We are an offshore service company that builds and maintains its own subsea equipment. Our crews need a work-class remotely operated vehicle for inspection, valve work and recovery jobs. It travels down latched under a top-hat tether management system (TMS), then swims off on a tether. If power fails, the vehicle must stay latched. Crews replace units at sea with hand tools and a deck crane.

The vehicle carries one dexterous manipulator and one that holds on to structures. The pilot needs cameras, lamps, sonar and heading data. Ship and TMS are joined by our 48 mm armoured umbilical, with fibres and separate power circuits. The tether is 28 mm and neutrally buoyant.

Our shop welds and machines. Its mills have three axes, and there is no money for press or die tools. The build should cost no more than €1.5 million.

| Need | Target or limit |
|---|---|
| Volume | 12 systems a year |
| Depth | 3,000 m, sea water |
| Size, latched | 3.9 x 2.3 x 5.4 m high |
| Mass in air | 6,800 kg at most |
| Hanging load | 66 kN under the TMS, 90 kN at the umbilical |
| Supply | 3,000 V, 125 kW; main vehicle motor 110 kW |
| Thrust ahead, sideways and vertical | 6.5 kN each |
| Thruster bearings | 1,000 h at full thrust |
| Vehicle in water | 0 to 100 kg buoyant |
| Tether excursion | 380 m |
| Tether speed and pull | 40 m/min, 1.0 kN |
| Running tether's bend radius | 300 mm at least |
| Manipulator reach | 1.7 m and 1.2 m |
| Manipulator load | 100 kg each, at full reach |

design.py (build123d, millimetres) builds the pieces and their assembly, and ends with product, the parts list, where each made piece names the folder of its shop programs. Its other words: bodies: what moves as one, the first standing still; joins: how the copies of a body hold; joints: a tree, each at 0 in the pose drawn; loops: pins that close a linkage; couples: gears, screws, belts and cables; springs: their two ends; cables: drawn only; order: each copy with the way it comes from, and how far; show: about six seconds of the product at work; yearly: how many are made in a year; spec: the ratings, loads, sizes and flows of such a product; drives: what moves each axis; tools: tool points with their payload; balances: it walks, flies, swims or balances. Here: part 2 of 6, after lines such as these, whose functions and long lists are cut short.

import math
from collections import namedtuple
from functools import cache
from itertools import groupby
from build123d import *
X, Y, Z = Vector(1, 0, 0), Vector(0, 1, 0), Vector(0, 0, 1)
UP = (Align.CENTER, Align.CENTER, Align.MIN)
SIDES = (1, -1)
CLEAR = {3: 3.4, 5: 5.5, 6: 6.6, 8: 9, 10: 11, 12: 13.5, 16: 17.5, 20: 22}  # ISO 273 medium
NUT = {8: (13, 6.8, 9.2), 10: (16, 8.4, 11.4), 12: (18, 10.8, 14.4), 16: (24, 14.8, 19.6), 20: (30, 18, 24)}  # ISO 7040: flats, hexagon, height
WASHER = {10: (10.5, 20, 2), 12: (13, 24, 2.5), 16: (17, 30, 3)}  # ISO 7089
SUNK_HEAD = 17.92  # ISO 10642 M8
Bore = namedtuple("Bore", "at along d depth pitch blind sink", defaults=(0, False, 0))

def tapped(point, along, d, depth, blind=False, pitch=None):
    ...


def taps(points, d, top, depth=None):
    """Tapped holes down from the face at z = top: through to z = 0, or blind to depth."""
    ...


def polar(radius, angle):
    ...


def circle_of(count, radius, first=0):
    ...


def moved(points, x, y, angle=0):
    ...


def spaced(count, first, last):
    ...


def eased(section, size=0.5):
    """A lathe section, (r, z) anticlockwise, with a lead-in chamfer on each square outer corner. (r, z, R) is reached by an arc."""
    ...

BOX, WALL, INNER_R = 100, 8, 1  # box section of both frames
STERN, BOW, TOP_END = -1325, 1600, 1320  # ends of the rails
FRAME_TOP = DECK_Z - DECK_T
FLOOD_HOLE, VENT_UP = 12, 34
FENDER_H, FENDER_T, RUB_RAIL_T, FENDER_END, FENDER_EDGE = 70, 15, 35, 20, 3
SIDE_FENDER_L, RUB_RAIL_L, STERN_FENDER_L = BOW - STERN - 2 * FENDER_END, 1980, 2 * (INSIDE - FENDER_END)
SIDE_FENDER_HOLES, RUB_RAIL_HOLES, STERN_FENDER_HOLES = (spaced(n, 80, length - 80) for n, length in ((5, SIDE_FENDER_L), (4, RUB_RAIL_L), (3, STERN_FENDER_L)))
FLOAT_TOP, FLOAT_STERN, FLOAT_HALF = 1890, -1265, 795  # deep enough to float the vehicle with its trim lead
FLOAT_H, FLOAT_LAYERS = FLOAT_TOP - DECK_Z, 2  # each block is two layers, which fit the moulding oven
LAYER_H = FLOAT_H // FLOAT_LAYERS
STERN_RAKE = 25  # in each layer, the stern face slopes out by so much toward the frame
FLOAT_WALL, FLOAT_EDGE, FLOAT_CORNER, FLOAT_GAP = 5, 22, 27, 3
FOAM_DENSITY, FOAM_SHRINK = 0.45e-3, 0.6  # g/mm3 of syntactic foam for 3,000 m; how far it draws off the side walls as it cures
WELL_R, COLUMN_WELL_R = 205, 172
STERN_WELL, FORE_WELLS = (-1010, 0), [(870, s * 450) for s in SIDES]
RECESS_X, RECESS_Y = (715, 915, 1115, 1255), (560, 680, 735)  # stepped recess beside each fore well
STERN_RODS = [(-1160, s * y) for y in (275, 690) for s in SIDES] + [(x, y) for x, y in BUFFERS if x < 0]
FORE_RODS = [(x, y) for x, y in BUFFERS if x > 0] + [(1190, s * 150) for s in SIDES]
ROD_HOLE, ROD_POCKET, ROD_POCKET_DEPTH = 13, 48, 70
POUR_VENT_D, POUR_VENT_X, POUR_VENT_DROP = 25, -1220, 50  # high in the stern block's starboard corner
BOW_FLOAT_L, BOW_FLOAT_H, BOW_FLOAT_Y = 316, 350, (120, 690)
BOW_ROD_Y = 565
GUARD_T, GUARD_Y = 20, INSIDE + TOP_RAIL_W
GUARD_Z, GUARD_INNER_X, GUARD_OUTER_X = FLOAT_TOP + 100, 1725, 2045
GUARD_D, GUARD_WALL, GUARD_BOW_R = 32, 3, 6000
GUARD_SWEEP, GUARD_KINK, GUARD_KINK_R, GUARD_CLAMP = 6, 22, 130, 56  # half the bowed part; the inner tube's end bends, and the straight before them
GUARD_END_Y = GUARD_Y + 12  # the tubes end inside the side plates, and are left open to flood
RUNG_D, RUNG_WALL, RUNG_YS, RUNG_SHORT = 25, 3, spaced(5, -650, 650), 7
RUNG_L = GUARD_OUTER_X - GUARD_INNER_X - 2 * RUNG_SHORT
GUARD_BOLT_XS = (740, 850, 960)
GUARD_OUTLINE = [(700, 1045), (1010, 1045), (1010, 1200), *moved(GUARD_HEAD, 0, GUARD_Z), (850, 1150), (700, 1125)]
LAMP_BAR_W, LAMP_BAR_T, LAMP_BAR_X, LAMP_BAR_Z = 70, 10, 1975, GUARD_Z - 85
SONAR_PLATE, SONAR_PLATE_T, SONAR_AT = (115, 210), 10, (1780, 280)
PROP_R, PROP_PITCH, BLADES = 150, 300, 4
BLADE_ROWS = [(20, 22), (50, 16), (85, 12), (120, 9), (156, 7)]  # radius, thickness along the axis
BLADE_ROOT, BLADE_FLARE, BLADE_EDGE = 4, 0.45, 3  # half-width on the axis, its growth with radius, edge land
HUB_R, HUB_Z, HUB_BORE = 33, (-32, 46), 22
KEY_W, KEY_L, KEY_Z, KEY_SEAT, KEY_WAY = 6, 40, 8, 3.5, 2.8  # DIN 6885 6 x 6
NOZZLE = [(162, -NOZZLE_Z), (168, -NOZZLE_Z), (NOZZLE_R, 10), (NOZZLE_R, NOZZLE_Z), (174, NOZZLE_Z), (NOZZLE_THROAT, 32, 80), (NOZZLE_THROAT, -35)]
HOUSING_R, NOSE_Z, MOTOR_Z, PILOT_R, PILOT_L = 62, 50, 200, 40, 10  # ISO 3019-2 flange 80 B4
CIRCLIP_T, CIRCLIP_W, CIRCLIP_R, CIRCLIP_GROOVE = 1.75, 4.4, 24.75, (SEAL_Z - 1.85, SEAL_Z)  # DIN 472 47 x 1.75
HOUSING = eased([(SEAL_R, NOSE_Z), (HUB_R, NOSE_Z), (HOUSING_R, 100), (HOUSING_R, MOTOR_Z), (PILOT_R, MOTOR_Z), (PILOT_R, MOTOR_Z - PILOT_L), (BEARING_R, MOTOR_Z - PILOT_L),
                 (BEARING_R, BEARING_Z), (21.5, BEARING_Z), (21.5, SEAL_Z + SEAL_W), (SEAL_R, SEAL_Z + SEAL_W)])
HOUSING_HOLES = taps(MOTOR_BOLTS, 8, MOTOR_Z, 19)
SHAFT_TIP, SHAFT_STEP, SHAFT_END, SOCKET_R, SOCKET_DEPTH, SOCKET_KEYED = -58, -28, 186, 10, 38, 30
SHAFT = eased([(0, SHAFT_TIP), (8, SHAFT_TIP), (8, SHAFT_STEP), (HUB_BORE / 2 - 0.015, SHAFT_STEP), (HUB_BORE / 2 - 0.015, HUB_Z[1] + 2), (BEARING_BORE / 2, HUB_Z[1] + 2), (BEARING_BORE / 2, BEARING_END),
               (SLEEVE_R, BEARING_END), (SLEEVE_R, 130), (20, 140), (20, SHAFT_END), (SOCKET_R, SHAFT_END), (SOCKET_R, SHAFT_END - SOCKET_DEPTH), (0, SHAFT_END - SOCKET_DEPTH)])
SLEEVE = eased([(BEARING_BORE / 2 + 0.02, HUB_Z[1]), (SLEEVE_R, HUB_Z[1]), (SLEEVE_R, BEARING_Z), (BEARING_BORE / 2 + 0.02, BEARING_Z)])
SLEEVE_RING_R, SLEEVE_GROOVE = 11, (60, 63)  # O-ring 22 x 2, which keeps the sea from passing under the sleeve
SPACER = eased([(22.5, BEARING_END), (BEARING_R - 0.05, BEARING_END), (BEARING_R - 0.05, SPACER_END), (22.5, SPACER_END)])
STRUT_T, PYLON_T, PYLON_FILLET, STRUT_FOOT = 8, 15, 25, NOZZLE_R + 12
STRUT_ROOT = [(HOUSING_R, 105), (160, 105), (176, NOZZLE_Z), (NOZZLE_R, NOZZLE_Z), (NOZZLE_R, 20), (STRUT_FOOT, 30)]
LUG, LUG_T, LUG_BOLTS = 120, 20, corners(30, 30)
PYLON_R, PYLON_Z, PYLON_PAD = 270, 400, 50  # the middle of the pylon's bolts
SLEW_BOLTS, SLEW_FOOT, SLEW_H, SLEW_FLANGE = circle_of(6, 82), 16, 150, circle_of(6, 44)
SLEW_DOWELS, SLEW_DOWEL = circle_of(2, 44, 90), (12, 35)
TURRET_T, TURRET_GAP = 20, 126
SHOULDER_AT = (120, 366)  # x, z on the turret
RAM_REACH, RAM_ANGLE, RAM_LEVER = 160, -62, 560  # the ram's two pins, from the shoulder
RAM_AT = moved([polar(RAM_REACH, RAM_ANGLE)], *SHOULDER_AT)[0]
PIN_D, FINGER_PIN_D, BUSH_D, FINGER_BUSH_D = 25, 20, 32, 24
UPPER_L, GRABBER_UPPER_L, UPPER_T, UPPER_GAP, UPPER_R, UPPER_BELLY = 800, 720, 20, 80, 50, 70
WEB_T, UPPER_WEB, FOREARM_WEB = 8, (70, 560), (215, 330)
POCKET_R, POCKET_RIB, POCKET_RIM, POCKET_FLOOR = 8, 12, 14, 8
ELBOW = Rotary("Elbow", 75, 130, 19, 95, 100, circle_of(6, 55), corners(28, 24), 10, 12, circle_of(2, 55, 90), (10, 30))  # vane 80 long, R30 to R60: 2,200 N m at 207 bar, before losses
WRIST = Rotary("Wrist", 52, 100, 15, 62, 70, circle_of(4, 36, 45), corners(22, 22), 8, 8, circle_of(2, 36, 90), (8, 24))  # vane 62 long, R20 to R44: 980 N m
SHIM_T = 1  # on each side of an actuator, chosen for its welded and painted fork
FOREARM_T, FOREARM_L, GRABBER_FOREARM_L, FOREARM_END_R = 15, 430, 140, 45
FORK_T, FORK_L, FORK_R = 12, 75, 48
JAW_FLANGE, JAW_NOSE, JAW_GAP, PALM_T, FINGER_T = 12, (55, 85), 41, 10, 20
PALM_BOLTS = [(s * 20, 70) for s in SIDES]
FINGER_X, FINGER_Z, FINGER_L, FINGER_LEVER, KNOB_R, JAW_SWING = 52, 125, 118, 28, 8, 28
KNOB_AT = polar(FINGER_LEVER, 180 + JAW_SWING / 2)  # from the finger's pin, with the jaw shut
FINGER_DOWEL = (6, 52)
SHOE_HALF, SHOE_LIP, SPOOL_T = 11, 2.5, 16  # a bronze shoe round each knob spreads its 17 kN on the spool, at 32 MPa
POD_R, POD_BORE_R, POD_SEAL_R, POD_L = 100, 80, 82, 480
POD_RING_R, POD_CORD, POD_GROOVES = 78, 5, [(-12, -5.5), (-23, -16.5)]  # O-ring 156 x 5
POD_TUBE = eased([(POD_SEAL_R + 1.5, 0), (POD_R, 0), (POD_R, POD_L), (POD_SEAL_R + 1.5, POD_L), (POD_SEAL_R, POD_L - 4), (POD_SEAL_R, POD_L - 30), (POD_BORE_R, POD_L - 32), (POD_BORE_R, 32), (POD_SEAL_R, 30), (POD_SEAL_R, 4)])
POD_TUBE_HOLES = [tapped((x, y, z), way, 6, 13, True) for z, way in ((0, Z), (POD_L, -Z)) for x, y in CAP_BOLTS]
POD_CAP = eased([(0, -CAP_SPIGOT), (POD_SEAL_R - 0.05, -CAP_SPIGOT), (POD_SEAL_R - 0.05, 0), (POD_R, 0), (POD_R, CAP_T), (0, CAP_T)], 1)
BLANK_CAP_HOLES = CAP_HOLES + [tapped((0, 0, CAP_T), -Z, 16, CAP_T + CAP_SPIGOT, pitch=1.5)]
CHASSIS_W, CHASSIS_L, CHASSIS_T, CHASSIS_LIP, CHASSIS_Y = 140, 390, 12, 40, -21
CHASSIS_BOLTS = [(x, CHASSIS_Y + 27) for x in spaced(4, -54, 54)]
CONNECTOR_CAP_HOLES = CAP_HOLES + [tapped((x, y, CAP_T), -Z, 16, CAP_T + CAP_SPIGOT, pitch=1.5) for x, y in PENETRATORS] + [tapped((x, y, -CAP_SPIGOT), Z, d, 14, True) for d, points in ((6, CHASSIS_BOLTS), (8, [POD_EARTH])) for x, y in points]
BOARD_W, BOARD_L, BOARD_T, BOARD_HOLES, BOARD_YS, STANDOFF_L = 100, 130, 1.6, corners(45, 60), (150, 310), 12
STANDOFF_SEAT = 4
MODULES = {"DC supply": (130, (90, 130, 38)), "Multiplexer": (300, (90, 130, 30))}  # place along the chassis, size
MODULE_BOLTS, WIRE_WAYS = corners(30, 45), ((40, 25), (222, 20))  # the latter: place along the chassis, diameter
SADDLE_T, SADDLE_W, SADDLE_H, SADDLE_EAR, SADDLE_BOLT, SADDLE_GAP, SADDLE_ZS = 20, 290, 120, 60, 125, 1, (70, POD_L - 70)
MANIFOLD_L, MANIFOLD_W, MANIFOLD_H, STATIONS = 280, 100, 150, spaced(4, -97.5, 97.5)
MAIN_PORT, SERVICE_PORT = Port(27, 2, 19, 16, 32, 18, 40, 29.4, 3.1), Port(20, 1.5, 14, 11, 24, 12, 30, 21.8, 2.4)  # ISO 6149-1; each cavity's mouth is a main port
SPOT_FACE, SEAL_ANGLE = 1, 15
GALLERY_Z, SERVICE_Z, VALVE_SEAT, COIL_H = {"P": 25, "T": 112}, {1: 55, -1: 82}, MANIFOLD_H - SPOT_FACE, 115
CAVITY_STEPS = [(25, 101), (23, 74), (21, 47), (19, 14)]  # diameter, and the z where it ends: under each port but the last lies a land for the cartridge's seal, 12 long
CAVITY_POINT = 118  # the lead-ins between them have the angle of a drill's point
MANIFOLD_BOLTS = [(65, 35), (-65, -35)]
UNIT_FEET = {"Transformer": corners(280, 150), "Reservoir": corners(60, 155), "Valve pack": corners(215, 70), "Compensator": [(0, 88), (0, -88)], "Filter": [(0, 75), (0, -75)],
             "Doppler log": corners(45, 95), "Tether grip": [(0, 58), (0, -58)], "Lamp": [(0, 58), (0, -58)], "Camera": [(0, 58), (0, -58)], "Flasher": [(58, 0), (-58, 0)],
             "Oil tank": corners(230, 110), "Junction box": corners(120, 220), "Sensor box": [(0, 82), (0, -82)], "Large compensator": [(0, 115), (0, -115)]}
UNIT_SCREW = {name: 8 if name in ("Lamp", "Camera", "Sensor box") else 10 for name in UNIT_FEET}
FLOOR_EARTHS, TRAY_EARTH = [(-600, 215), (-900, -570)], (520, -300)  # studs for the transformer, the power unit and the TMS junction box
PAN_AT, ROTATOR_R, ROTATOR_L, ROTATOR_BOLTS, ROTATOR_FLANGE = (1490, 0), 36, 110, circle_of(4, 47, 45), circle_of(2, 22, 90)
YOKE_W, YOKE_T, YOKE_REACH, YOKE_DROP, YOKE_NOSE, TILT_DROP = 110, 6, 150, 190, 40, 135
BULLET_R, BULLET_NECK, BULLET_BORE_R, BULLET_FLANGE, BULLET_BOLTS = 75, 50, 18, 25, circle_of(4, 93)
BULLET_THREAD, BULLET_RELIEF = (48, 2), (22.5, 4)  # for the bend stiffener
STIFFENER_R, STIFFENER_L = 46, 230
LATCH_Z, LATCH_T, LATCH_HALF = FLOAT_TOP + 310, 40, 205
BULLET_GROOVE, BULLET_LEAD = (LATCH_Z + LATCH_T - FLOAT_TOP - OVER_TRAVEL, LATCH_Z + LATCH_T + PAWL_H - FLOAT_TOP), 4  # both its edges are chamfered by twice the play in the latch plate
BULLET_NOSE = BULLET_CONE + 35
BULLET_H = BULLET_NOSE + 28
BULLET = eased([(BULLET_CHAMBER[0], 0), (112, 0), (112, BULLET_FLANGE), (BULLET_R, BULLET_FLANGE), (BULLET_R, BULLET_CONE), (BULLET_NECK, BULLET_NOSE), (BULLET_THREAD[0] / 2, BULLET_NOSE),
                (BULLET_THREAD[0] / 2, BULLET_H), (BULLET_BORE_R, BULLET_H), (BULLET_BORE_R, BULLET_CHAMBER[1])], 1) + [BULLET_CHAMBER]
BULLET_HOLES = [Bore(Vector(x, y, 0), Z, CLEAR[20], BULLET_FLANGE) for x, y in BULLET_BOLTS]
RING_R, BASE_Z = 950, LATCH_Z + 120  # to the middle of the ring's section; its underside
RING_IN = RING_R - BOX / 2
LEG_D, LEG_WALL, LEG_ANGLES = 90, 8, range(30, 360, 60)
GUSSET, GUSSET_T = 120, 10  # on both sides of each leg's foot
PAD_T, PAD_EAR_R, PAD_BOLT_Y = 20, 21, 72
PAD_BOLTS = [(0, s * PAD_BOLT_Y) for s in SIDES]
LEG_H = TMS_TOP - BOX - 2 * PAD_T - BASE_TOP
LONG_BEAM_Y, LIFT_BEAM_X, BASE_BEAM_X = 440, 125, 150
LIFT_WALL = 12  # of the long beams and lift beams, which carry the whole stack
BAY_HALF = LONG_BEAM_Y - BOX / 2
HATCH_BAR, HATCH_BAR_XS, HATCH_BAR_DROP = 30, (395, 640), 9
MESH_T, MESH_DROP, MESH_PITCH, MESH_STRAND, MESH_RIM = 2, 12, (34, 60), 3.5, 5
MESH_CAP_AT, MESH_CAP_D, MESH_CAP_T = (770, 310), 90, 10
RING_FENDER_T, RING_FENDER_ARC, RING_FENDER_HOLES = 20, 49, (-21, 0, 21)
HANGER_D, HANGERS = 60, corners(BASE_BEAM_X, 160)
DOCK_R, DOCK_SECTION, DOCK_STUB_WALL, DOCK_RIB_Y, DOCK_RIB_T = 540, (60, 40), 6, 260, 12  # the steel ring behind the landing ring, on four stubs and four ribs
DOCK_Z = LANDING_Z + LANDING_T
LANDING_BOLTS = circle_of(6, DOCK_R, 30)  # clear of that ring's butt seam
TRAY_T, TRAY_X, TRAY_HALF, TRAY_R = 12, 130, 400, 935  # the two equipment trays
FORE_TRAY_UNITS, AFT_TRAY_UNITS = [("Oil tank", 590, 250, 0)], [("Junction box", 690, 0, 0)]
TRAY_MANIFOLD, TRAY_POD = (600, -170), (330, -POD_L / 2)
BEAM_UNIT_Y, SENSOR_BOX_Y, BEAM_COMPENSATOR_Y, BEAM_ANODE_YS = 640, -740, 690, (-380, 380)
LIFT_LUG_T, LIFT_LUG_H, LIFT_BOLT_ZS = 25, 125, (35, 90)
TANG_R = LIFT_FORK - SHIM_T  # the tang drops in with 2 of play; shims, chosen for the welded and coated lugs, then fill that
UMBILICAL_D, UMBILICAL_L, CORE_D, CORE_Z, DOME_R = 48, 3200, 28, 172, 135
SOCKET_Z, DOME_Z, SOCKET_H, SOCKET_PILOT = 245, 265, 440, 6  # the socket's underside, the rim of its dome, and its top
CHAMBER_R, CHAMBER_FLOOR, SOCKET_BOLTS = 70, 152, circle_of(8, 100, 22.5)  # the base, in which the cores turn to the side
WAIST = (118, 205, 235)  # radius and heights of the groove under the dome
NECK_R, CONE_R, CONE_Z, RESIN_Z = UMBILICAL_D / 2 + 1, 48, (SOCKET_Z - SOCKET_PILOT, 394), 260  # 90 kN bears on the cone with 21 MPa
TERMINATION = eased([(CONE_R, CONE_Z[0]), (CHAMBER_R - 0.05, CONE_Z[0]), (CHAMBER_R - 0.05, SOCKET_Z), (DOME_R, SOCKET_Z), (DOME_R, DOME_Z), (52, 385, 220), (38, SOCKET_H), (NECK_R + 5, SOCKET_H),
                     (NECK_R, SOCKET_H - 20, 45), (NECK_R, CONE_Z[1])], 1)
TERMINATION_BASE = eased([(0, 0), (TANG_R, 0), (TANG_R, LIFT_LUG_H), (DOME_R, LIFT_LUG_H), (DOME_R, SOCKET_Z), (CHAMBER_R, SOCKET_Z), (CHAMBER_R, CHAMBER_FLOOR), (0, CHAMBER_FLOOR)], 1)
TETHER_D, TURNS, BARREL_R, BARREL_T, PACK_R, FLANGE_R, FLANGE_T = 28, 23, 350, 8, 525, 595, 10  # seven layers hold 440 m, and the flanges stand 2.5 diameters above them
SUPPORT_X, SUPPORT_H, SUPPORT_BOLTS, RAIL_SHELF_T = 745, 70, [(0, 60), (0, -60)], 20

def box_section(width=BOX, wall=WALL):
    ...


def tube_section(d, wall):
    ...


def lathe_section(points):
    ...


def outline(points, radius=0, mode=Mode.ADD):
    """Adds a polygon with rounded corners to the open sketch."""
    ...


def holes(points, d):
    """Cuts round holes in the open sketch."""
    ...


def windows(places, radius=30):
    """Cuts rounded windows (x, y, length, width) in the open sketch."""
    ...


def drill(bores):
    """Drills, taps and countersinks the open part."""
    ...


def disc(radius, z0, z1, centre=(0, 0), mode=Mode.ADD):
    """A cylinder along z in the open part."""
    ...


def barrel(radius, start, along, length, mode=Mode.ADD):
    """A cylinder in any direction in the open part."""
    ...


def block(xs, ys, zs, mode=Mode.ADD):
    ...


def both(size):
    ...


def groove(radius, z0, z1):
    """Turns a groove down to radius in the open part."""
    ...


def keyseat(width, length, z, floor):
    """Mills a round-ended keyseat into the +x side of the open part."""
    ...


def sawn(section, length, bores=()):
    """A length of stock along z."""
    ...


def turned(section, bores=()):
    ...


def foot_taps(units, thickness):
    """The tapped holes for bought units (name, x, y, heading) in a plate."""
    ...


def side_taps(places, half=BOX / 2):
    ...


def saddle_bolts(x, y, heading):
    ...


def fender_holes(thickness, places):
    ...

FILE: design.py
def fender(thickness, length, places):
    with BuildPart() as strip:
        with BuildSketch():
            RectangleRounded(thickness, FENDER_H, FENDER_EDGE)
        extrude(amount=length)
        drill(fender_holes(thickness, places))
    return strip.part


def make_side_fender():
    return fender(FENDER_T, SIDE_FENDER_L, SIDE_FENDER_HOLES)


def make_rub_rail():
    return fender(RUB_RAIL_T, RUB_RAIL_L, RUB_RAIL_HOLES)


def make_stern_fender():
    return fender(FENDER_T, STERN_FENDER_L, STERN_FENDER_HOLES)


# ================================================================ float: rotomoulded shells, poured full of syntactic foam
def stern_plan():
    with BuildSketch() as plan:
        outline([(STERN, -FLOAT_HALF), (-FLOAT_GAP, -FLOAT_HALF), (-FLOAT_GAP, FLOAT_HALF), (STERN, FLOAT_HALF)])
        holes([(0, 0)], 2 * COLUMN_WELL_R)
        fillet(plan.vertices().filter_by(lambda v: v.X > -100), FLOAT_CORNER)
        holes([STERN_WELL], 2 * WELL_R)
    return plan.sketch


def fore_plan():
    (x0, x1, x2, x3), (y0, y1, y2) = RECESS_X, RECESS_Y
    side = [(FLOAT_GAP, FLOAT_HALF), (x0, FLOAT_HALF), (x0, y0), (x3, y0), (x3, y1), (x2, y1), (x2, y2), (x1, y2), (x1, FLOAT_HALF), (TOP_END - FLOAT_GAP, FLOAT_HALF)]
    with BuildSketch() as plan:
        outline([(x, -y) for x, y in side] + side[::-1])
        holes([(0, 0)], 2 * COLUMN_WELL_R)
        holes(FORE_WELLS, 2 * WELL_R)
        fillet(plan.vertices().filter_by(lambda v: v.X < 100 or abs(v.Y) > 500), FLOAT_CORNER)
    return plan.sketch


def bow_plan():
    with BuildSketch() as plan:
        with Locations((0, sum(BOW_FLOAT_Y) / 2)):
            RectangleRounded(BOW_FLOAT_L, BOW_FLOAT_Y[1] - BOW_FLOAT_Y[0], FLOAT_CORNER)
    return plan.sketch


Float = namedtuple("Float", "plan height rods stern", defaults=[None])  # stern: the top of a raked stern face
STERN_FLOAT, LOWER_STERN_FLOAT = (Float(stern_plan, LAYER_H, STERN_RODS, FLOAT_STERN - k * STERN_RAKE) for k in range(FLOAT_LAYERS))
FORE_FLOAT, BOW_FLOAT = Float(fore_plan, LAYER_H, FORE_RODS), Float(bow_plan, BOW_FLOAT_H, [(0, BOW_ROD_Y)])


def float_block(block, inset=0, shrunk=0):
    """A round-edged block: its outside, or with inset the room in its shell."""
    plan = block.plan()
    with BuildPart() as body:
        with BuildSketch(Plane.XY.offset(inset)):
            add(plan)
            if inset:
                offset(amount=-inset - shrunk)
        extrude(amount=block.height - 2 * inset)
        if block.stern:
            raked = Plane((block.stern, 0, block.height), z_dir=(block.height, 0, -STERN_RAKE))
            split(bisect_by=raked.offset(inset + shrunk))
            fillet(body.faces().sort_by(Axis.X)[0].edges().filter_by(Plane.XZ), FLOAT_CORNER - inset - shrunk)
        fillet(body.edges().group_by(Axis.Z)[0] + body.edges().group_by(Axis.Z)[-1], FLOAT_EDGE - inset + 2 * shrunk)
    return body.part


def rod_holes(block, pocket=FLOAT_WALL + 1, hole=FLOAT_WALL + 1):
    """The pockets for the tie rods' nuts, from above, and the rods' holes, from below, to those depths; and the stern block's vent."""
    vent = [Bore(Vector(POUR_VENT_X, -FLOAT_HALF, block.height - POUR_VENT_DROP), Y, POUR_VENT_D, pocket)] * (block is STERN_FLOAT)
    return vent + [Bore(Vector(x, y, z), way, d, depth) for z, way, d, depth in ((block.height, -Z, ROD_POCKET, pocket), (0, Z, ROD_HOLE, hole)) for x, y in block.rods]


def float_shell(block):
    outside, room = float_block(block), float_block(block, FLOAT_WALL)
    with BuildPart() as shell:
        add(outside)
        add(room, mode=Mode.SUBTRACT)
        drill(rod_holes(block))
    return shell.part


def make_stern_float():
    return float_shell(STERN_FLOAT)


def make_lower_stern_float():
    return float_shell(LOWER_STERN_FLOAT)


def make_fore_float():
    return float_shell(FORE_FLOAT)


def make_bow_float():
    return float_shell(BOW_FLOAT)


def make_foam(block):
    """Poured in through the pockets, round core pins; the tie rods' washers bear on it."""
    cast = float_block(block, FLOAT_WALL, FOAM_SHRINK)
    with BuildPart() as foam:
        add(cast)
        drill(rod_holes(block, ROD_POCKET_DEPTH, block.height))
    return foam.part


# ================================================================ bow guard
def guard_leg(kink):
    """Where a guard tube's bends end, and the straight that runs on from there into the side plate."""
    x, y = moved([(GUARD_BOW_R, GUARD_CLAMP * bool(kink))], -GUARD_BOW_R, 0, GUARD_SWEEP)[0]
    (u0, v0), (u1, v1) = polar(GUARD_KINK_R, GUARD_SWEEP), polar(GUARD_KINK_R, GUARD_SWEEP + kink)
    start, way = Vector(x - u0 + u1, y - v0 + v1), Vector(*polar(1, 90 + GUARD_SWEEP + kink))
    return start, way, (GUARD_END_Y - start.Y) / way.Y


def guard_set_back(y):
    return GUARD_BOW_R - math.sqrt(GUARD_BOW_R**2 - y**2)


def rung_holes(side):
    return [Bore(Vector(side * (GUARD_D / 2 + 3) - guard_set_back(y), y, 0), -side * X, RUNG_D, GUARD_D / 2 + 3) for y in RUNG_YS]


def guard_tube(kink, side):
    start, way, straight = guard_leg(kink)
    end = start + way * straight
    bow = Vector(*polar(GUARD_BOW_R, GUARD_SWEEP)) - X * GUARD_BOW_R
    clamp = bow + Vector(*polar(GUARD_CLAMP, 90 + GUARD_SWEEP))
    flip = lambda p: Vector(p.X, -p.Y)
    with BuildPart() as tube:
        with BuildLine() as path:
            Line(flip(end), flip(start))
            if kink:
                RadiusArc(flip(start), flip(clamp), -GUARD_KINK_R)
                Line(flip(clamp), flip(bow))
            ThreePointArc(flip(bow), (0, 0), bow)
            if kink:
                Line(bow, clamp)
                RadiusArc(clamp, start, -GUARD_KINK_R)
            Line(start, end)
        sweep(Plane(end, z_dir=way) * tube_section(GUARD_D, GUARD_WALL), path.wire())
        drill(rung_holes(side))
    return tube.part


def make_inner_guard_tube():
    return guard_tube(GUARD_KINK, 1)


def make_outer_guard_tube():
    return guard_tube(0, -1)


def make_guard_rung():
    return sawn(tube_section(RUNG_D, RUNG_WALL), RUNG_L)


def make_guard_side():
    with BuildPart() as side:
        with BuildSketch():
            outline(GUARD_OUTLINE, 25)
            holes([(x, FRAME_TOP - BOX / 2) for x in GUARD_BOLT_XS], CLEAR[12])
            for x, kink in ((GUARD_INNER_X, GUARD_KINK), (GUARD_OUTER_X, 0)):  # slots for the slanting tube ends
                start, way, straight = guard_leg(kink)
                entry, end = start + way * ((GUARD_Y - start.Y) / way.Y), start + way * straight
                with Locations((x + (entry.X + end.X) / 2, GUARD_Z)):
                    SlotOverall(GUARD_D / way.Y + entry.X - end.X + 1, GUARD_D + 0.3, mode=Mode.SUBTRACT)
        extrude(amount=GUARD_T)
    return side.part


def make_lamp_bar():
    with BuildPart() as bar:
        Box(LAMP_BAR_W, LAMP_BAR_T, 2 * GUARD_Y, align=UP)
    return bar.part


SONAR_BOLTS = [(s * 18, -70) for s in SIDES]
SONAR_PLATE_HOLES = taps(SONAR_BOLTS, 8, SONAR_PLATE_T)


def make_sonar_plate():
    width, length = SONAR_PLATE
    with BuildPart() as plate:
        with BuildSketch():
            outline([(35 - width, 30 - length), (-30, 30 - length), (35, -95), (35, 30), (35 - width, 30)], 15)
            holes([(0, 0)], 30)
        extrude(amount=SONAR_PLATE_T)
        drill(SONAR_PLATE_HOLES)
    return plate.part


def make_bullet():
    with BuildPart() as bullet:
        revolve(lathe_section(BULLET), Axis.Z)
        groove(BULLET_NECK, *BULLET_GROOVE)  # loaded pawls stay in by friction, which is more than twice their cylinders' pull; an undercut is left off
        chamfer(bullet.edges().filter_by(GeomType.CIRCLE).filter_by_position(Axis.Z, BULLET_GROOVE[0] - 1, BULLET_GROOVE[1] + 1).group_by(SortBy.RADIUS)[-1], BULLET_LEAD)
        groove(BULLET_RELIEF[0], BULLET_NOSE, BULLET_NOSE + BULLET_RELIEF[1])
        drill(BULLET_HOLES)
    return bullet.part


STIFFENER_TAP = [tapped((0, 0, 0), Z, BULLET_THREAD[0], BULLET_H - BULLET_NOSE + 3, pitch=BULLET_THREAD[1])]


def make_bend_stiffener():
    """A polyurethane cone on a stainless nut: it spreads the tether's bend, and leads the bullet into the latch."""
    bore = TETHER_D / 2 + 0.5
    return turned([(bore, 0), (STIFFENER_R, 0), (STIFFENER_R, 40), (bore + 1.5, STIFFENER_L), (bore, STIFFENER_L)], STIFFENER_TAP)


# ================================================================ thrusters
def make_nozzle():
    return turned(NOZZLE)


def make_thruster_housing():
    with BuildPart() as housing:
        revolve(lathe_section(HOUSING), Axis.Z)
        disc(CIRCLIP_R, *CIRCLIP_GROOVE, mode=Mode.SUBTRACT)
        drill(HOUSING_HOLES)
    return housing.part


def make_strut():
    with BuildPart() as strut:
        with BuildSketch():
            outline([*STRUT_ROOT, (STRUT_FOOT, 120), (HOUSING_R, 175)])
        extrude(amount=STRUT_T)
    return strut.part


def make_pylon():
    near, far = PYLON_Z - PYLON_PAD, PYLON_Z + PYLON_PAD
    with BuildPart() as pylon:
        with BuildSketch() as side:
            outline([*STRUT_ROOT, (STRUT_FOOT, near), (PYLON_R + PYLON_PAD, near), (PYLON_R + PYLON_PAD, far), (HOUSING_R + PYLON_PAD, far), (HOUSING_R, PYLON_Z)])
            fillet(side.vertices().sort_by_distance((STRUT_FOOT, near, 0))[0], PYLON_FILLET)
            holes(moved(LUG_BOLTS, PYLON_R, PYLON_Z), CLEAR[12])
            holes([(135, 190)], 55)
        extrude(amount=PYLON_T)
    return pylon.part


def make_propeller_shaft():
    with BuildPart() as shaft:
        revolve(lathe_section(SHAFT), Axis.Z)
        groove(SLEEVE_RING_R, *SLEEVE_GROOVE)
        keyseat(KEY_W, KEY_L, KEY_Z, HUB_BORE / 2 - KEY_SEAT)
        block((0, SOCKET_R + KEY_WAY), both(KEY_W / 2), (SHAFT_END - SOCKET_KEYED, SHAFT_END), Mode.SUBTRACT)
    return shaft.part


def make_wear_sleeve():
    return turned(SLEEVE)


def make_bearing_spacer():
    return turned(SPACER)


def blade_plan():
    """One Kaplan blade, seen along the shaft."""
    inner, outer = HUB_R - 6, PROP_R + 2
    with BuildSketch() as plan:
        outline([(x, s * (BLADE_ROOT + BLADE_FLARE * x)) for x, s in ((inner, -1), (outer, -1), (outer, 1), (inner, 1))])
        Circle(PROP_R, mode=Mode.INTERSECT)
    return plan.sketch


def blade_section(x, thickness, floor=None):
    """A lens on the helix at radius x, a little wider than the blade; with floor, all that lies under its middle."""
    half, slope = BLADE_ROOT + BLADE_FLARE * x + 2, PROP_PITCH / (2 * math.pi * x)
    rise = half * slope
    with BuildSketch(Plane.YZ.offset(x)) as section:
        with BuildLine():
            if floor:
                Polyline((-half, -rise), (-half, floor), (half, floor), (half, rise), close=True)
            else:
                for s in SIDES:
                    Spline((-half, s * BLADE_EDGE / 2 - rise), (0, s * thickness / 2), (half, s * BLADE_EDGE / 2 + rise))
                    Line((s * half, s * rise - BLADE_EDGE / 2), (s * half, s * rise + BLADE_EDGE / 2))
        make_face()
    return section.sketch


def blade(floor=None):
    with BuildPart() as one:
        loft([blade_section(x, thickness, floor) for x, thickness in BLADE_ROWS])
        extrude(blade_plan(), 200, both=True, mode=Mode.INTERSECT)
    return one.part


@cache
def propeller_casting():
    one = blade()
    with BuildPart() as casting:
        disc(HUB_R, *HUB_Z)
        with PolarLocations(0, BLADES, 45):
            add(one)
    return casting.part


def make_propeller():
    casting = propeller_casting()
    with BuildPart() as propeller:
        add(casting)
        disc(HUB_BORE / 2, *HUB_Z, mode=Mode.SUBTRACT)
        block((0, HUB_BORE / 2 + KEY_WAY), both(KEY_W / 2), HUB_Z, Mode.SUBTRACT)
    return propeller.part


# ================================================================ arms
def dowel_holes(points, d, top, depth=None):
    """Reamed down from the face at z = top: through to z = 0, or blind to depth."""
    return [Bore(Vector(x, y, top), -Z, d, depth or top) for x, y in points]


TURRET_DOWEL_HOLES = dowel_holes(SLEW_DOWELS, SLEW_DOWEL[0], TURRET_T)


def make_turret_base():
    with BuildPart() as base:
        with BuildSketch():
            half = TURRET_GAP / 2 + TURRET_T + 12
            outline([(-75, -half), (RAM_AT[0] - 10, -half), (RAM_AT[0] - 10, half), (-75, half)], 25)
            holes(SLEW_FLANGE, CLEAR[10])
        extrude(amount=TURRET_T)
        drill(TURRET_DOWEL_HOLES)
    return base.part


TURRET_PIN_HOLES = [Bore(Vector(x, z, TURRET_T), -Z, PIN_D, TURRET_T) for x, z in (SHOULDER_AT, RAM_AT)]


def make_turret_cheek():
    (sx, sz), (rx, rz), foot = SHOULDER_AT, RAM_AT, SLEW_H + TURRET_T
    with BuildPart() as cheek:
        with BuildSketch() as side:
            outline([(-50, foot), (rx - 20, foot), (rx + 48, rz - 15), (sx + 55, sz + 50), (sx - 35, sz + 50), (-50, foot + 40)])
            fillet(side.vertices().filter_by(lambda v: v.Y > foot + 1), 35)
            holes([(75, 255)], 70)
        extrude(amount=TURRET_T)
        drill(TURRET_PIN_HOLES)
    return cheek.part


def truss_pockets(start, end, count, half):
    """Corner points of triangular pockets that alternate between ribs; half(x) is the link's half-height."""
    xs = spaced(count + 2, start, end)
    edge = lambda x, side: (x, side * (half(x) - POCKET_RIM))
    return [[edge(xs[k] + POCKET_RIB, (-1) ** k), edge(xs[k + 2] - POCKET_RIB, (-1) ** k), edge(xs[k + 1], -((-1) ** k))] for k in range(count)]


def cut_pockets(pockets, thickness):
    with BuildSketch(Plane.XY.offset(POCKET_FLOOR)) as shapes:
        for points in pockets:
            outline(points, POCKET_R)
    extrude(shapes.sketch, thickness - POCKET_FLOOR, mode=Mode.SUBTRACT)


UPPER_POCKETS = truss_pockets(45, RAM_LEVER - 20, 5, lambda x: UPPER_R + (UPPER_BELLY - UPPER_R) * x / RAM_LEVER)
FOREARM_END = FOREARM_L - WRIST.foot - FOREARM_T
FOREARM_POCKETS = truss_pockets(ELBOW.r, FOREARM_END - 10, 3, lambda x: ELBOW.r + (FOREARM_END_R - ELBOW.r) * x / FOREARM_END)
RAM_PIN_HOLES = [Bore(Vector(RAM_LEVER, 0, UPPER_T), -Z, PIN_D, UPPER_T)]


def link_outline(radius, points):
    """A link's side: round about its axis, and mirrored through points."""
    with BuildSketch() as side:
        with BuildLine():
            Polyline((0, -radius), *[(x, -y) for x, y in points], *points[::-1], (0, radius))
            ThreePointArc((0, radius), (-radius, 0), (0, -radius))
        make_face()
    return side.sketch


def upper_outline(length):
    return link_outline(UPPER_R, [(RAM_LEVER, UPPER_BELLY), (length - ELBOW.foot - UPPER_T, UPPER_R)])


def upper_side(length):
    with BuildPart() as side:
        extrude(upper_outline(length), UPPER_T)
        cut_pockets(UPPER_POCKETS, UPPER_T)
        disc(BUSH_D / 2, 0, UPPER_T, mode=Mode.SUBTRACT)
        drill(RAM_PIN_HOLES)
    return side.part


def make_upper_arm_side():
    return upper_side(UPPER_L)


def make_grabber_arm_side():
    return upper_side(GRABBER_UPPER_L)


def flat_plate(length, width, thickness, bolts=(), screw=None):
    with BuildPart() as plate:
        with BuildSketch():
            RectangleRounded(length, width, 2)
            if bolts:
                holes(bolts, CLEAR[screw])
        extrude(amount=thickness)
    return plate.part


def make_upper_arm_web():
    return flat_plate(UPPER_WEB[1] - UPPER_WEB[0], UPPER_GAP, WEB_T)


def make_elbow_plate():
    return flat_plate(2 * UPPER_R + 10, UPPER_GAP + 2 * UPPER_T, UPPER_T, ELBOW.foot_bolts, ELBOW.foot_screw)


def fork_gap(rotary):
    return rotary.length + 2 * SHIM_T


def fork_dowel_holes(rotary, thickness):
    return dowel_holes(rotary.dowels, rotary.dowel[0], thickness)


def fork_side(rotary, radius, end, end_radius, thickness):
    """A plate that bolts to one output flange of a rotary actuator; two dowels carry the torque."""
    with BuildPart() as side:
        extrude(link_outline(radius, [(end, end_radius)]), thickness)
        drill([Bore(Vector(x, y, 0), Z, CLEAR[rotary.screw], thickness) for x, y in rotary.bolts] + fork_dowel_holes(rotary, thickness))
    return side.part


def shim(rotary):
    with BuildPart() as sheet:
        with BuildSketch():
            Circle(rotary.r - 4)
            holes(rotary.bolts + rotary.dowels, CLEAR[rotary.screw])
        extrude(amount=SHIM_T)
    return sheet.part


def make_elbow_shim():
    return shim(ELBOW)


def make_wrist_shim():
    return shim(WRIST)


def make_forearm_side():
    blank = fork_side(ELBOW, ELBOW.r, FOREARM_END, FOREARM_END_R, FOREARM_T)
    with BuildPart() as side:
        add(blank)
        cut_pockets(FOREARM_POCKETS, FOREARM_T)
    return side.part


def make_grabber_fork_side():
    return fork_side(ELBOW, ELBOW.r, GRABBER_FOREARM_L - FOREARM_T, FOREARM_END_R, FOREARM_T)


def make_forearm_web():
    return flat_plate(FOREARM_WEB[1] - FOREARM_WEB[0], fork_gap(ELBOW), WEB_T)


def make_forearm_plate():
    return flat_plate(2 * FOREARM_END_R + 6, fork_gap(ELBOW) + 2 * FOREARM_T, FOREARM_T, WRIST.foot_bolts, WRIST.foot_screw)


def make_wrist_fork_side():
    return fork_side(WRIST, FORK_R, FORK_L, FORK_R - 4, FORK_T)


def make_wrist_plate():
    return flat_plate(2 * FORK_R, fork_gap(WRIST) + 2 * FORK_T, FORK_T, WRIST.foot_bolts, WRIST.foot_screw)


PALM_HOLES = [Bore(Vector(s * FINGER_X, FINGER_Z, PALM_T), -Z, FINGER_PIN_D, PALM_T) for s in SIDES]


def make_palm():
    """Its heel stands on the jaw cylinder's shoulder, which takes the grip off its screws."""
    with BuildPart() as palm:
        with BuildSketch():
            outline([(-34, JAW_NOSE[0]), (34, JAW_NOSE[0]), (FINGER_X + 26, FINGER_Z), (FINGER_X + 10, FINGER_Z + 22), (-FINGER_X - 10, FINGER_Z + 22), (-FINGER_X - 26, FINGER_Z)], 10)
            holes(PALM_BOLTS, CLEAR[8])
        extrude(amount=PALM_T)
        drill(PALM_HOLES)
    return palm.part


FINGER_HOLES = [Bore(Vector(x, y, FINGER_T), -Z, d, FINGER_T) for (x, y), d in (((0, 0), FINGER_BUSH_D), (FINGER_DOWEL, 6))]


def make_finger():
    """One of the two leaves of a claw, about its pin; the knob turns in a shoe, which slides in the spool of the jaw's piston rod."""
    tip = 1 - FINGER_X
    with BuildPart() as finger:
        with BuildSketch():
            Circle(FINGER_PIN_D)
            with BuildLine():
                Polyline((-11, 10), (-11, 0), (16, 0), (18, 10))
                ThreePointArc((18, 10), (12, 82), (tip, FINGER_L))
                Line((tip, FINGER_L), (tip, FINGER_L - 18))
                ThreePointArc((tip, FINGER_L - 18), (-9, 68), (-11, 10))
            make_face()
            outline(moved([(0, 12), (-FINGER_LEVER, 5.5), (-FINGER_LEVER, -5.5), (0, -12)], 0, 0, JAW_SWING / 2))  # the knob's neck
            with Locations(KNOB_AT):
                Circle(KNOB_R - 0.1)
        extrude(amount=FINGER_T)
        drill(FINGER_HOLES)
    return finger.part


SHOE_HOLES = dowel_holes([(0, 0)], 2 * KNOB_R, 2 * FINGER_T)
FINGER_BUSH_L = JAW_GAP - 0.4
FINGER_BUSH = eased([(FINGER_PIN_D / 2 + 0.04, 0), (FINGER_BUSH_D / 2 + 0.03, 0), (FINGER_BUSH_D / 2 + 0.03, FINGER_BUSH_L), (FINGER_PIN_D / 2 + 0.04, FINGER_BUSH_L)])  # pressed in 0.06 tight


def make_knob_shoe():
    with BuildPart() as shoe:
        block((-SHOE_HALF, SHOE_LIP), both(SHOE_HALF), (0, 2 * FINGER_T))
        drill(SHOE_HOLES)
    return shoe.part


def make_finger_bush():
    return turned(FINGER_BUSH)


Pin = namedtuple("Pin", "d span thread through", defaults=(0,))  # through: a plate that its threaded end passes
TURRET_PIN = Pin(PIN_D, TURRET_GAP + 2 * TURRET_T, 16)
RAM_PIN = Pin(PIN_D, UPPER_GAP + 2 * UPPER_T, 16)
FINGER_PIN = Pin(FINGER_PIN_D, JAW_GAP + 2 * PALM_T, 12)

def pin_end(pin):
    return pin.span + pin.through + WASHER[pin.thread][2] + NUT[pin.thread][2] + 3


def pin_section(pin):
    """Head under z = 0, a shank 0.05 under its holes, and a thread for the lock nut."""
    shank, head = pin.d / 2 - 0.025, pin.d / 2 + 5
    return eased([(0, -6), (head, -6), (head, 0), (shank, 0), (shank, pin.span), (pin.thread / 2, pin.span), (pin.thread / 2, pin_end(pin)), (0, pin_end(pin))])


def make_turret_pin():
    return turned(pin_section(TURRET_PIN))


def make_ram_pin():
    return turned(pin_section(RAM_PIN))


def make_finger_pin():
    return turned(pin_section(FINGER_PIN))


BUSH_FLANGE = (TURRET_GAP - UPPER_GAP) / 2 - UPPER_T - 0.2
BUSH_SEAT_R, BUSH_BORE_R = BUSH_D / 2 + 0.04, PIN_D / 2 + 0.04  # pressed in 0.08 tight, which closes its bore by 0.05
BUSH = eased([(BUSH_BORE_R, 0), (BUSH_SEAT_R, 0), (BUSH_SEAT_R, UPPER_T), (23, UPPER_T), (23, UPPER_T + BUSH_FLANGE), (BUSH_BORE_R, UPPER_T + BUSH_FLANGE)])


def make_pivot_bush():
    return turned(BUSH)


YOKE_HOLES = [Bore(Vector(x, y, 0), -Z, CLEAR[6], YOKE_T) for x, y in ROTATOR_FLANGE] + [tapped((-YOKE_REACH, y, -TILT_DROP + z), X, 6, YOKE_T) for y, z in ROTATOR_BOLTS]


def make_camera_yoke():
    """Bent angle: its top bolts under the pan rotator, its leg carries the tilt rotator."""
    with BuildPart() as yoke:
        with BuildSketch(Plane.XZ) as side:
            outline([(YOKE_NOSE, 0), (-YOKE_REACH, 0), (-YOKE_REACH, -YOKE_DROP), (YOKE_T - YOKE_REACH, -YOKE_DROP), (YOKE_T - YOKE_REACH, -YOKE_T), (YOKE_NOSE, -YOKE_T)])
            fillet(side.vertices().sort_by_distance((-YOKE_REACH, 0, 0))[0], 2.5 * YOKE_T)
            fillet(side.vertices().sort_by_distance((YOKE_T - YOKE_REACH, -YOKE_T, 0))[0], 1.5 * YOKE_T)
        extrude(amount=YOKE_W / 2, both=True)
        drill(YOKE_HOLES)
    return yoke.part


# ================================================================ electronics pod and valve manifold
def make_pod_tube():
    return turned(POD_TUBE, POD_TUBE_HOLES)


def pod_cap(bores):
    with BuildPart() as cap:
        revolve(lathe_section(POD_CAP), Axis.Z)
        for z0, z1 in POD_GROOVES:
            groove(POD_RING_R, z0, z1)
        drill(bores)
    return cap.part


def make_blank_cap():
    return pod_cap(BLANK_CAP_HOLES)


def make_connector_cap():
    return pod_cap(CONNECTOR_CAP_HOLES)


STANDOFFS = [p for y in BOARD_YS for p in moved(BOARD_HOLES, 0, y)]
MODULE_HOLES = [p for y, _ in MODULES.values() for p in moved(MODULE_BOLTS, 0, y)]
CHASSIS_HOLES = ([Bore(Vector(x, 0, y - CHASSIS_Y), Y, CLEAR[6], CHASSIS_T) for x, y in CHASSIS_BOLTS] + [Bore(Vector(x, y, CHASSIS_T), -Z, 4.2, STANDOFF_SEAT, blind=True) for x, y in STANDOFFS]
                 + [Bore(Vector(x, y, 0), Z, d, CHASSIS_T) for d, points in ((CLEAR[3], MODULE_HOLES), *((d, [(0, y)]) for y, d in WIRE_WAYS)) for x, y in points])


def make_chassis():
    """A thick plate along y, which leads the heat to its foot at y = 0; that bolts to the connector cap, on thermal paste."""
    with BuildPart() as chassis:
        with BuildSketch(Plane.YZ):
            outline([(0, 0), (CHASSIS_L, 0), (CHASSIS_L, CHASSIS_T), (CHASSIS_T, CHASSIS_T), (CHASSIS_T, CHASSIS_LIP), (0, CHASSIS_LIP)])
        extrude(amount=CHASSIS_W / 2, both=True)
        drill(CHASSIS_HOLES)
    return chassis.part


def make_driver_board():
    with BuildPart() as board:
        with BuildSketch():
            Rectangle(BOARD_W, BOARD_L)
            holes(BOARD_HOLES, 3.2)
        extrude(amount=BOARD_T)
    return board.part


SADDLE_HOLES = [Bore(Vector(s * SADDLE_BOLT, -SADDLE_EAR, SADDLE_T / 2), Y, CLEAR[10], SADDLE_EAR) for s in SIDES]
SEAT_HOLES = [Bore(Vector(s * SADDLE_BOLT, y, SADDLE_T / 2), way, CLEAR[10], SADDLE_H / 2 + 2) for s in SIDES for y, way in ((0, -Y), (-SADDLE_H, Y))]


def saddle(points, bores):
    """Half a split clamp, under y = 0."""
    with BuildPart() as half:
        with BuildSketch():
            outline([(-x, y) for x, y in points] + points[::-1], 4)
            holes([(0, SADDLE_GAP / 2)], 2 * POD_R)
        extrude(amount=SADDLE_T)
        drill(bores)
    return half.part


def make_pod_seat():
    return saddle([(SADDLE_W / 2, 0), (SADDLE_W / 2, -SADDLE_H)], SEAT_HOLES)


def make_pod_clamp():
    return saddle([(SADDLE_W / 2, 0), (SADDLE_W / 2, -SADDLE_EAR), (POD_R + 8, -SADDLE_EAR), (55, -SADDLE_H - 5)], SADDLE_HOLES)


def port_hole(point, along, port):
    """From its spot face."""
    return tapped(Vector(point) + along * SPOT_FACE, along, port.d, port.depth, True, port.pitch)


def port_size(bore):
    return MAIN_PORT if bore.d == MAIN_PORT.d else SERVICE_PORT


def cavity_point(d):
    """The length of a drill's point."""
    return d / 2 / math.tan(math.radians(CAVITY_POINT / 2))


MANIFOLD_PORTS = ([port_hole((s * MANIFOLD_L / 2, 0, z), -s * X, MAIN_PORT) for s in SIDES for z in GALLERY_Z.values()]
                  + [port_hole((x, s * MANIFOLD_W / 2, SERVICE_Z[s]), -s * Y, SERVICE_PORT) for s in SIDES for x in STATIONS])
CAVITY_MOUTHS = [port_hole((x, 0, MANIFOLD_H), -Z, MAIN_PORT) for x in STATIONS]
MANIFOLD_WAYS = ([Bore(p.at, p.along, MAIN_PORT.bore, MANIFOLD_L / 2) if p.along.X else Bore(p.at, p.along, SERVICE_PORT.bore, MANIFOLD_W / 2 - SPOT_FACE - 3, blind=True) for p in MANIFOLD_PORTS]
                 + [Bore(Vector(x, y, z), way, CLEAR[12], MANIFOLD_H / 2 + 2) for x, y in MANIFOLD_BOLTS for z, way in ((0, Z), (MANIFOLD_H, -Z))])


def make_manifold():
    """Four stepped cavities for 4-way cartridges, between a pressure and a tank gallery. Every mouth has a spot face and a cone for its O-ring."""
    with BuildPart() as manifold:
        Box(MANIFOLD_L, MANIFOLD_W, MANIFOLD_H, align=UP)
        for d, z in CAVITY_STEPS:
            with Locations(*[(x, 0, z) for x in STATIONS]):
                Cylinder(d / 2, MANIFOLD_H - z, align=UP, mode=Mode.SUBTRACT)
                Cone(d / 2, 0, cavity_point(d), rotation=(180, 0, 0), align=UP, mode=Mode.SUBTRACT)
        drill(MANIFOLD_WAYS + MANIFOLD_PORTS + CAVITY_MOUTHS)
        for bore in MANIFOLD_PORTS + CAVITY_MOUTHS:
            port = port_size(bore)
            barrel(port.spot / 2, bore.at, -bore.along, SPOT_FACE, Mode.SUBTRACT)
            with Locations(Plane(bore.at, z_dir=bore.along)):
                Cone(port.cone / 2, port.cone / 2 - port.cone_l * math.tan(math.radians(SEAL_ANGLE)), port.cone_l, align=UP, mode=Mode.SUBTRACT)
    return manifold.part


# ================================================================ TMS frame: welded S355, galvanised inside and out, and painted
def radial(angle, radius, z):
    """The point on a ring at that angle, and the way from it toward the axis."""
    return Vector(*polar(radius, angle), z), Vector(*polar(-1, angle))


RING_HOLES = ([tapped(*radial(60 * k + a, RING_R + BOX / 2, 0), 8, WALL + 1) for k in range(6) for a in RING_FENDER_HOLES]
              + [Bore(Vector(x, y, -BOX / 2), Z, FLOOD_HOLE, WALL) for x, y in circle_of(3, RING_R)]  # it floods from below, and vents high on the inside
              + [Bore(Vector(*polar(RING_IN, angle), 25), Vector(*polar(1, angle)), FLOOD_HOLE, WALL + 1) for angle in (60, 180, 300)])
DOCK_HOLES = [tapped((x, y, -DOCK_SECTION[1] / 2), Z, 12, 21, True) for x, y in LANDING_BOLTS]


def hoop(section, radius, bores):
    with BuildPart() as ring:
        revolve(Plane.XZ * Pos(radius, 0) * section, Axis.Z)
        drill(bores)
    return ring.part


def make_ring():
    return hoop(box_section(), RING_R, RING_HOLES)


def make_docking_ring():
    return hoop(Rectangle(*DOCK_SECTION), DOCK_R, DOCK_HOLES)


RING_FENDER_BORES = [Bore(*radial(a, RING_R + BOX / 2 + RING_FENDER_T + 0.1, 0), CLEAR[8], RING_FENDER_T + 1, sink=SUNK_HEAD + 0.2) for a in RING_FENDER_HOLES]


def make_ring_fender():
    outer = RING_R + BOX / 2 + RING_FENDER_T
    with BuildPart() as strip:
        with BuildSketch(Plane.XZ.rotated((0, 0, -RING_FENDER_ARC / 2))):
            with Locations((outer - RING_FENDER_T / 2, 0)):
                Rectangle(RING_FENDER_T, FENDER_H)
        revolve(axis=Axis.Z, revolution_arc=RING_FENDER_ARC)
        drill(RING_FENDER_BORES)
    return strip.part


def chord(offset):
    """Half the length of a line inside the ring, that far from the axis."""
    return math.sqrt(RING_IN**2 - offset**2)


def chord_beam(offset, wall, bores):
    """A box beam along z, mitred to the ring at both ends; +x is away from the ring's axis."""
    near, far = chord(offset - BOX / 2), chord(offset + BOX / 2)
    with BuildPart() as beam:
        extrude(box_section(wall=wall), near, both=True)
        with BuildSketch(Plane.XZ):
            outline([(-BOX / 2, -near), (BOX / 2, -far), (BOX / 2, far), (-BOX / 2, near)])
        extrude(amount=BOX, both=True, mode=Mode.INTERSECT)
        drill(bores)
    return beam.part


def vents(start, end):
    """Under both ends of a beam: they let the zinc in and out, and then the sea."""
    return [Bore(Vector(0, -BOX / 2, z), Y, FLOOD_HOLE, LIFT_WALL) for z in (start + 25, end - 25)]


BASE_BEAM_HOLES = (side_taps([*BEAM_ANODE_YS, *(BEAM_UNIT_Y + y for _, y in UNIT_FEET["Camera"])]) + vents(*both(chord(BASE_BEAM_X + BOX / 2)))
                   + [tapped((0, BOX / 2, z + y), -Y, UNIT_SCREW[unit], WALL) for unit, z in (("Sensor box", SENSOR_BOX_Y), ("Compensator", BEAM_COMPENSATOR_Y)) for _, y in UNIT_FEET[unit]])
LONG_BEAM_HOLES = vents(*both(chord(LONG_BEAM_Y + BOX / 2)))
SHORT_BEAM_L = chord(BOX / 2) - LONG_BEAM_Y - BOX / 2
SHORT_BEAM_HOLES, LIFT_BEAM_HOLES = vents(0, SHORT_BEAM_L), vents(0, 2 * BAY_HALF)
LEG_HOLES = [Bore(Vector(-LEG_D / 2, 0, z), X, FLOOD_HOLE, 1.5 * LEG_WALL) for z in (60, LEG_H - 60)]


def make_long_beam():
    return chord_beam(LONG_BEAM_Y, LIFT_WALL, LONG_BEAM_HOLES)


def make_base_beam():
    return chord_beam(BASE_BEAM_X, WALL, BASE_BEAM_HOLES)


def make_short_beam():
    return sawn(box_section(), SHORT_BEAM_L, SHORT_BEAM_HOLES)


def make_lift_beam():
    return sawn(box_section(wall=LIFT_WALL), 2 * BAY_HALF, LIFT_BEAM_HOLES)


def make_hatch_bar():
    with BuildPart() as bar:
        Box(HATCH_BAR, HATCH_BAR, 2 * BAY_HALF, align=UP)
    return bar.part


def make_leg():
    return sawn(tube_section(LEG_D, LEG_WALL), LEG_H, LEG_HOLES)


def make_leg_gusset():
    """Its inner corner is sniped for the leg's own seam."""
    with BuildPart() as gusset:
        with BuildSketch():
            outline([(15, 0), (GUSSET, 0), (GUSSET, 15), (15, GUSSET), (0, GUSSET), (0, 15)])
        extrude(amount=GUSSET_T)
    return gusset.part


def oval_flange():
    """Two ears, and their tangents to a circle as wide as the ring."""
    lean = math.degrees(math.asin((BOX / 2 - PAD_EAR_R) / PAD_BOLT_Y))
    (x0, y0), (x1, y1) = polar(BOX / 2, lean), moved([polar(PAD_EAR_R, lean)], 0, PAD_BOLT_Y)[0]
    with BuildSketch() as oval:
        with BuildLine():
            for s in SIDES:
                ThreePointArc((s * x0, -y0), (s * BOX / 2, 0), (s * x0, y0))
                ThreePointArc((x1, s * y1), (0, s * (PAD_BOLT_Y + PAD_EAR_R)), (-x1, s * y1))
                for t in SIDES:
                    Line((s * x0, t * y0), (s * x1, t * y1))
        make_face()
    return oval.sketch


def make_leg_cap():
    with BuildPart() as cap:
        with BuildSketch():
            add(oval_flange())
            holes(PAD_BOLTS, CLEAR[16])
        extrude(amount=PAD_T)
    return cap.part


PAD_HOLES = taps(PAD_BOLTS, 16, PAD_T)


def make_deck_pad():
    with BuildPart() as pad:
        extrude(oval_flange(), PAD_T, Z)
        drill(PAD_HOLES)
    return pad.part


def mesh_panel(xs, ys):
    """The part of the deck's circle between xs and ys, pierced with diamonds inside a narrow rim."""
    (px, py), (x0, x1), (y0, y1) = MESH_PITCH, xs, ys
    shrink = 1 - MESH_STRAND * math.hypot(px, py) / (px * py)
    diamond = [(px / 2 * shrink, 0), (0, py / 2 * shrink), (-px / 2 * shrink, 0), (0, -py / 2 * shrink)]
    inside = lambda x, y: x0 + MESH_RIM < x < x1 - MESH_RIM and y0 + MESH_RIM < y < y1 - MESH_RIM and math.hypot(x, y) < RING_IN - MESH_RIM
    grid = [(x0 + MESH_RIM + i * px / 2, y0 + MESH_RIM + j * py / 2) for j in range(1, int(2 * (y1 - y0) / py)) for i in range(1, int(2 * (x1 - x0) / px)) if (i + j) % 2 == 0]
    with BuildSketch() as rim:
        Circle(RING_IN)
        with Locations((x0, y0)):
            Rectangle(x1 - x0, y1 - y0, align=(Align.MIN, Align.MIN), mode=Mode.INTERSECT)
    openings = [Wire.make_polygon(points) for points in (moved(diamond, *c) for c in grid) if all(inside(*p) for p in points)]
    with BuildPart() as panel:
        extrude(Face(rim.face().outer_wire(), openings), MESH_T, Z, clean=False)
    return panel.part


def make_side_mesh():
    return mesh_panel((BOX / 2, RING_IN), (LONG_BEAM_Y + BOX / 2, RING_IN))


def make_aft_mesh():
    return mesh_panel((LIFT_BEAM_X + BOX / 2, RING_R), both(BAY_HALF))


def make_fore_mesh():
    return mesh_panel((HATCH_BAR_XS[0] + HATCH_BAR / 2, RING_R), both(BAY_HALF))


def make_mesh_cap():
    with BuildPart() as cap:
        disc(MESH_CAP_D / 2, 0, MESH_CAP_T)
    return cap.part


def make_lift_lug():
    with BuildPart() as lug:
        with BuildSketch():
            outline([(-150, -BOX + 15), (150, -BOX + 15), (100, -10), (55, LIFT_LUG_H), (-55, LIFT_LUG_H), (-100, -10)], 10)
            holes([(0, z) for z in LIFT_BOLT_ZS], CLEAR[20])
        extrude(amount=LIFT_LUG_T)
    return lug.part


def make_lug_shim():
    low, high = LIFT_BOLT_ZS
    with BuildPart() as sheet:
        with BuildSketch():
            with Locations((0, (low + high) / 2)):
                RectangleRounded(80, high - low + 35, 8)
            holes([(0, z) for z in LIFT_BOLT_ZS], 20.2)  # the bolts locate it
        extrude(amount=SHIM_T)
    return sheet.part


TERMINATION_HOLES = [tapped((x, y, SOCKET_Z), Z, 16, 34, True) for x, y in SOCKET_BOLTS]
TERMINATION_BASE_HOLES = ([Bore(Vector(TANG_R, 0, z), -X, 21, 2 * TANG_R) for z in LIFT_BOLT_ZS] + [Bore(Vector(DOME_R, 0, CORE_Z), -X, CORE_D + 8, DOME_R - CHAMBER_R + 10)]
                          + [Bore(Vector(x, y, SOCKET_Z), -Z, CLEAR[16], SOCKET_Z - LIFT_LUG_H) for x, y in SOCKET_BOLTS])


def make_termination():
    """An armour socket: the wires are broomed in its cone and cast in resin from the wide end, so that a pull wedges them tighter."""
    return turned(TERMINATION, TERMINATION_HOLES)


def make_termination_base():
    """Bolts under the socket once that is poured; its tang goes between the lift lugs, and the cores leave through its side."""
    with BuildPart() as base:
        revolve(lathe_section(TERMINATION_BASE), Axis.Z)
        groove(*WAIST)
        drill(TERMINATION_BASE_HOLES)
    return base.part


def make_socket_resin():
    """The cast cone with the broomed armour in it, round the cores."""
    wide = NECK_R + (CONE_R - NECK_R) * (CONE_Z[1] - RESIN_Z) / (CONE_Z[1] - CONE_Z[0])
    return turned([(CORE_D / 2 + 0.2, RESIN_Z), (wide - 0.03, RESIN_Z), (NECK_R - 0.03, CONE_Z[1]), (CORE_D / 2 + 0.2, CONE_Z[1])])


HANGER_L = BASE_Z - LATCH_Z - LATCH_T
HANGER = eased([(0, 0), (HANGER_D / 2, 0), (HANGER_D / 2, HANGER_L), (0, HANGER_L)])
HANGER_HOLES = [tapped((0, 0, 0), Z, 20, 34, True)]
DOCK_STUB_L = BASE_Z - DOCK_Z - DOCK_SECTION[1]
DOCK_STUB_HOLES = [Bore(Vector(-HANGER_D / 2, 0, z), X, FLOOD_HOLE, 1.5 * DOCK_STUB_WALL) for z in (20, DOCK_STUB_L - 20)]


def make_latch_hanger():
    return turned(HANGER, HANGER_HOLES)


def make_docking_stub():
    return sawn(tube_section(HANGER_D, DOCK_STUB_WALL), DOCK_STUB_L, DOCK_STUB_HOLES)


def make_docking_rib():
    """Bridges from a base beam to the ring, and bears on the docking ring; the latch's leads pass through its window."""
    inner, (seat, outer) = BASE_BEAM_X - 40, (math.sqrt(r**2 - DOCK_RIB_Y**2) for r in (DOCK_R, RING_R + 30))
    with BuildPart() as rib:
        with BuildSketch():
            outline([(inner, 0), (inner, -100), (seat - 30, -DOCK_STUB_L), (seat + 30, -DOCK_STUB_L), (outer, -50), (outer, 0)])
            windows([(seat - 30, -95, 320, 100)])
        extrude(amount=DOCK_RIB_T)
    return rib.part


FORE_TRAY_HOLES = foot_taps(FORE_TRAY_UNITS, TRAY_T) + taps(moved(MANIFOLD_BOLTS, *TRAY_MANIFOLD), 12, TRAY_T)
AFT_TRAY_HOLES = foot_taps(AFT_TRAY_UNITS, TRAY_T) + taps(saddle_bolts(*TRAY_POD, 90), 10, TRAY_T) + taps([TRAY_EARTH], 8, TRAY_T)


def tray(openings, bores):
    with BuildPart() as plate:
        with BuildSketch():
            Circle(TRAY_R)
            with Locations((TRAY_X, 0)):
                Rectangle(TRAY_R, 2 * TRAY_HALF, align=(Align.MIN, Align.CENTER), mode=Mode.INTERSECT)
            windows(openings)
        extrude(amount=TRAY_T)
        drill(bores)
    return plate.part


def make_fore_tray():
    return tray([(590, 250, 380, 160), (320, -150, 140, 380)], FORE_TRAY_HOLES)


def make_aft_tray():
    return tray([(690, 0, 180, 360), (330, 0, 160, 240)], AFT_TRAY_HOLES)


LEG_X = polar(RING_R, LEG_ANGLES[0])[0]
RAIL_SHELF_HOLES = taps(moved(SUPPORT_BOLTS, SUPPORT_X - LEG_X, 0), 16, RAIL_SHELF_T)
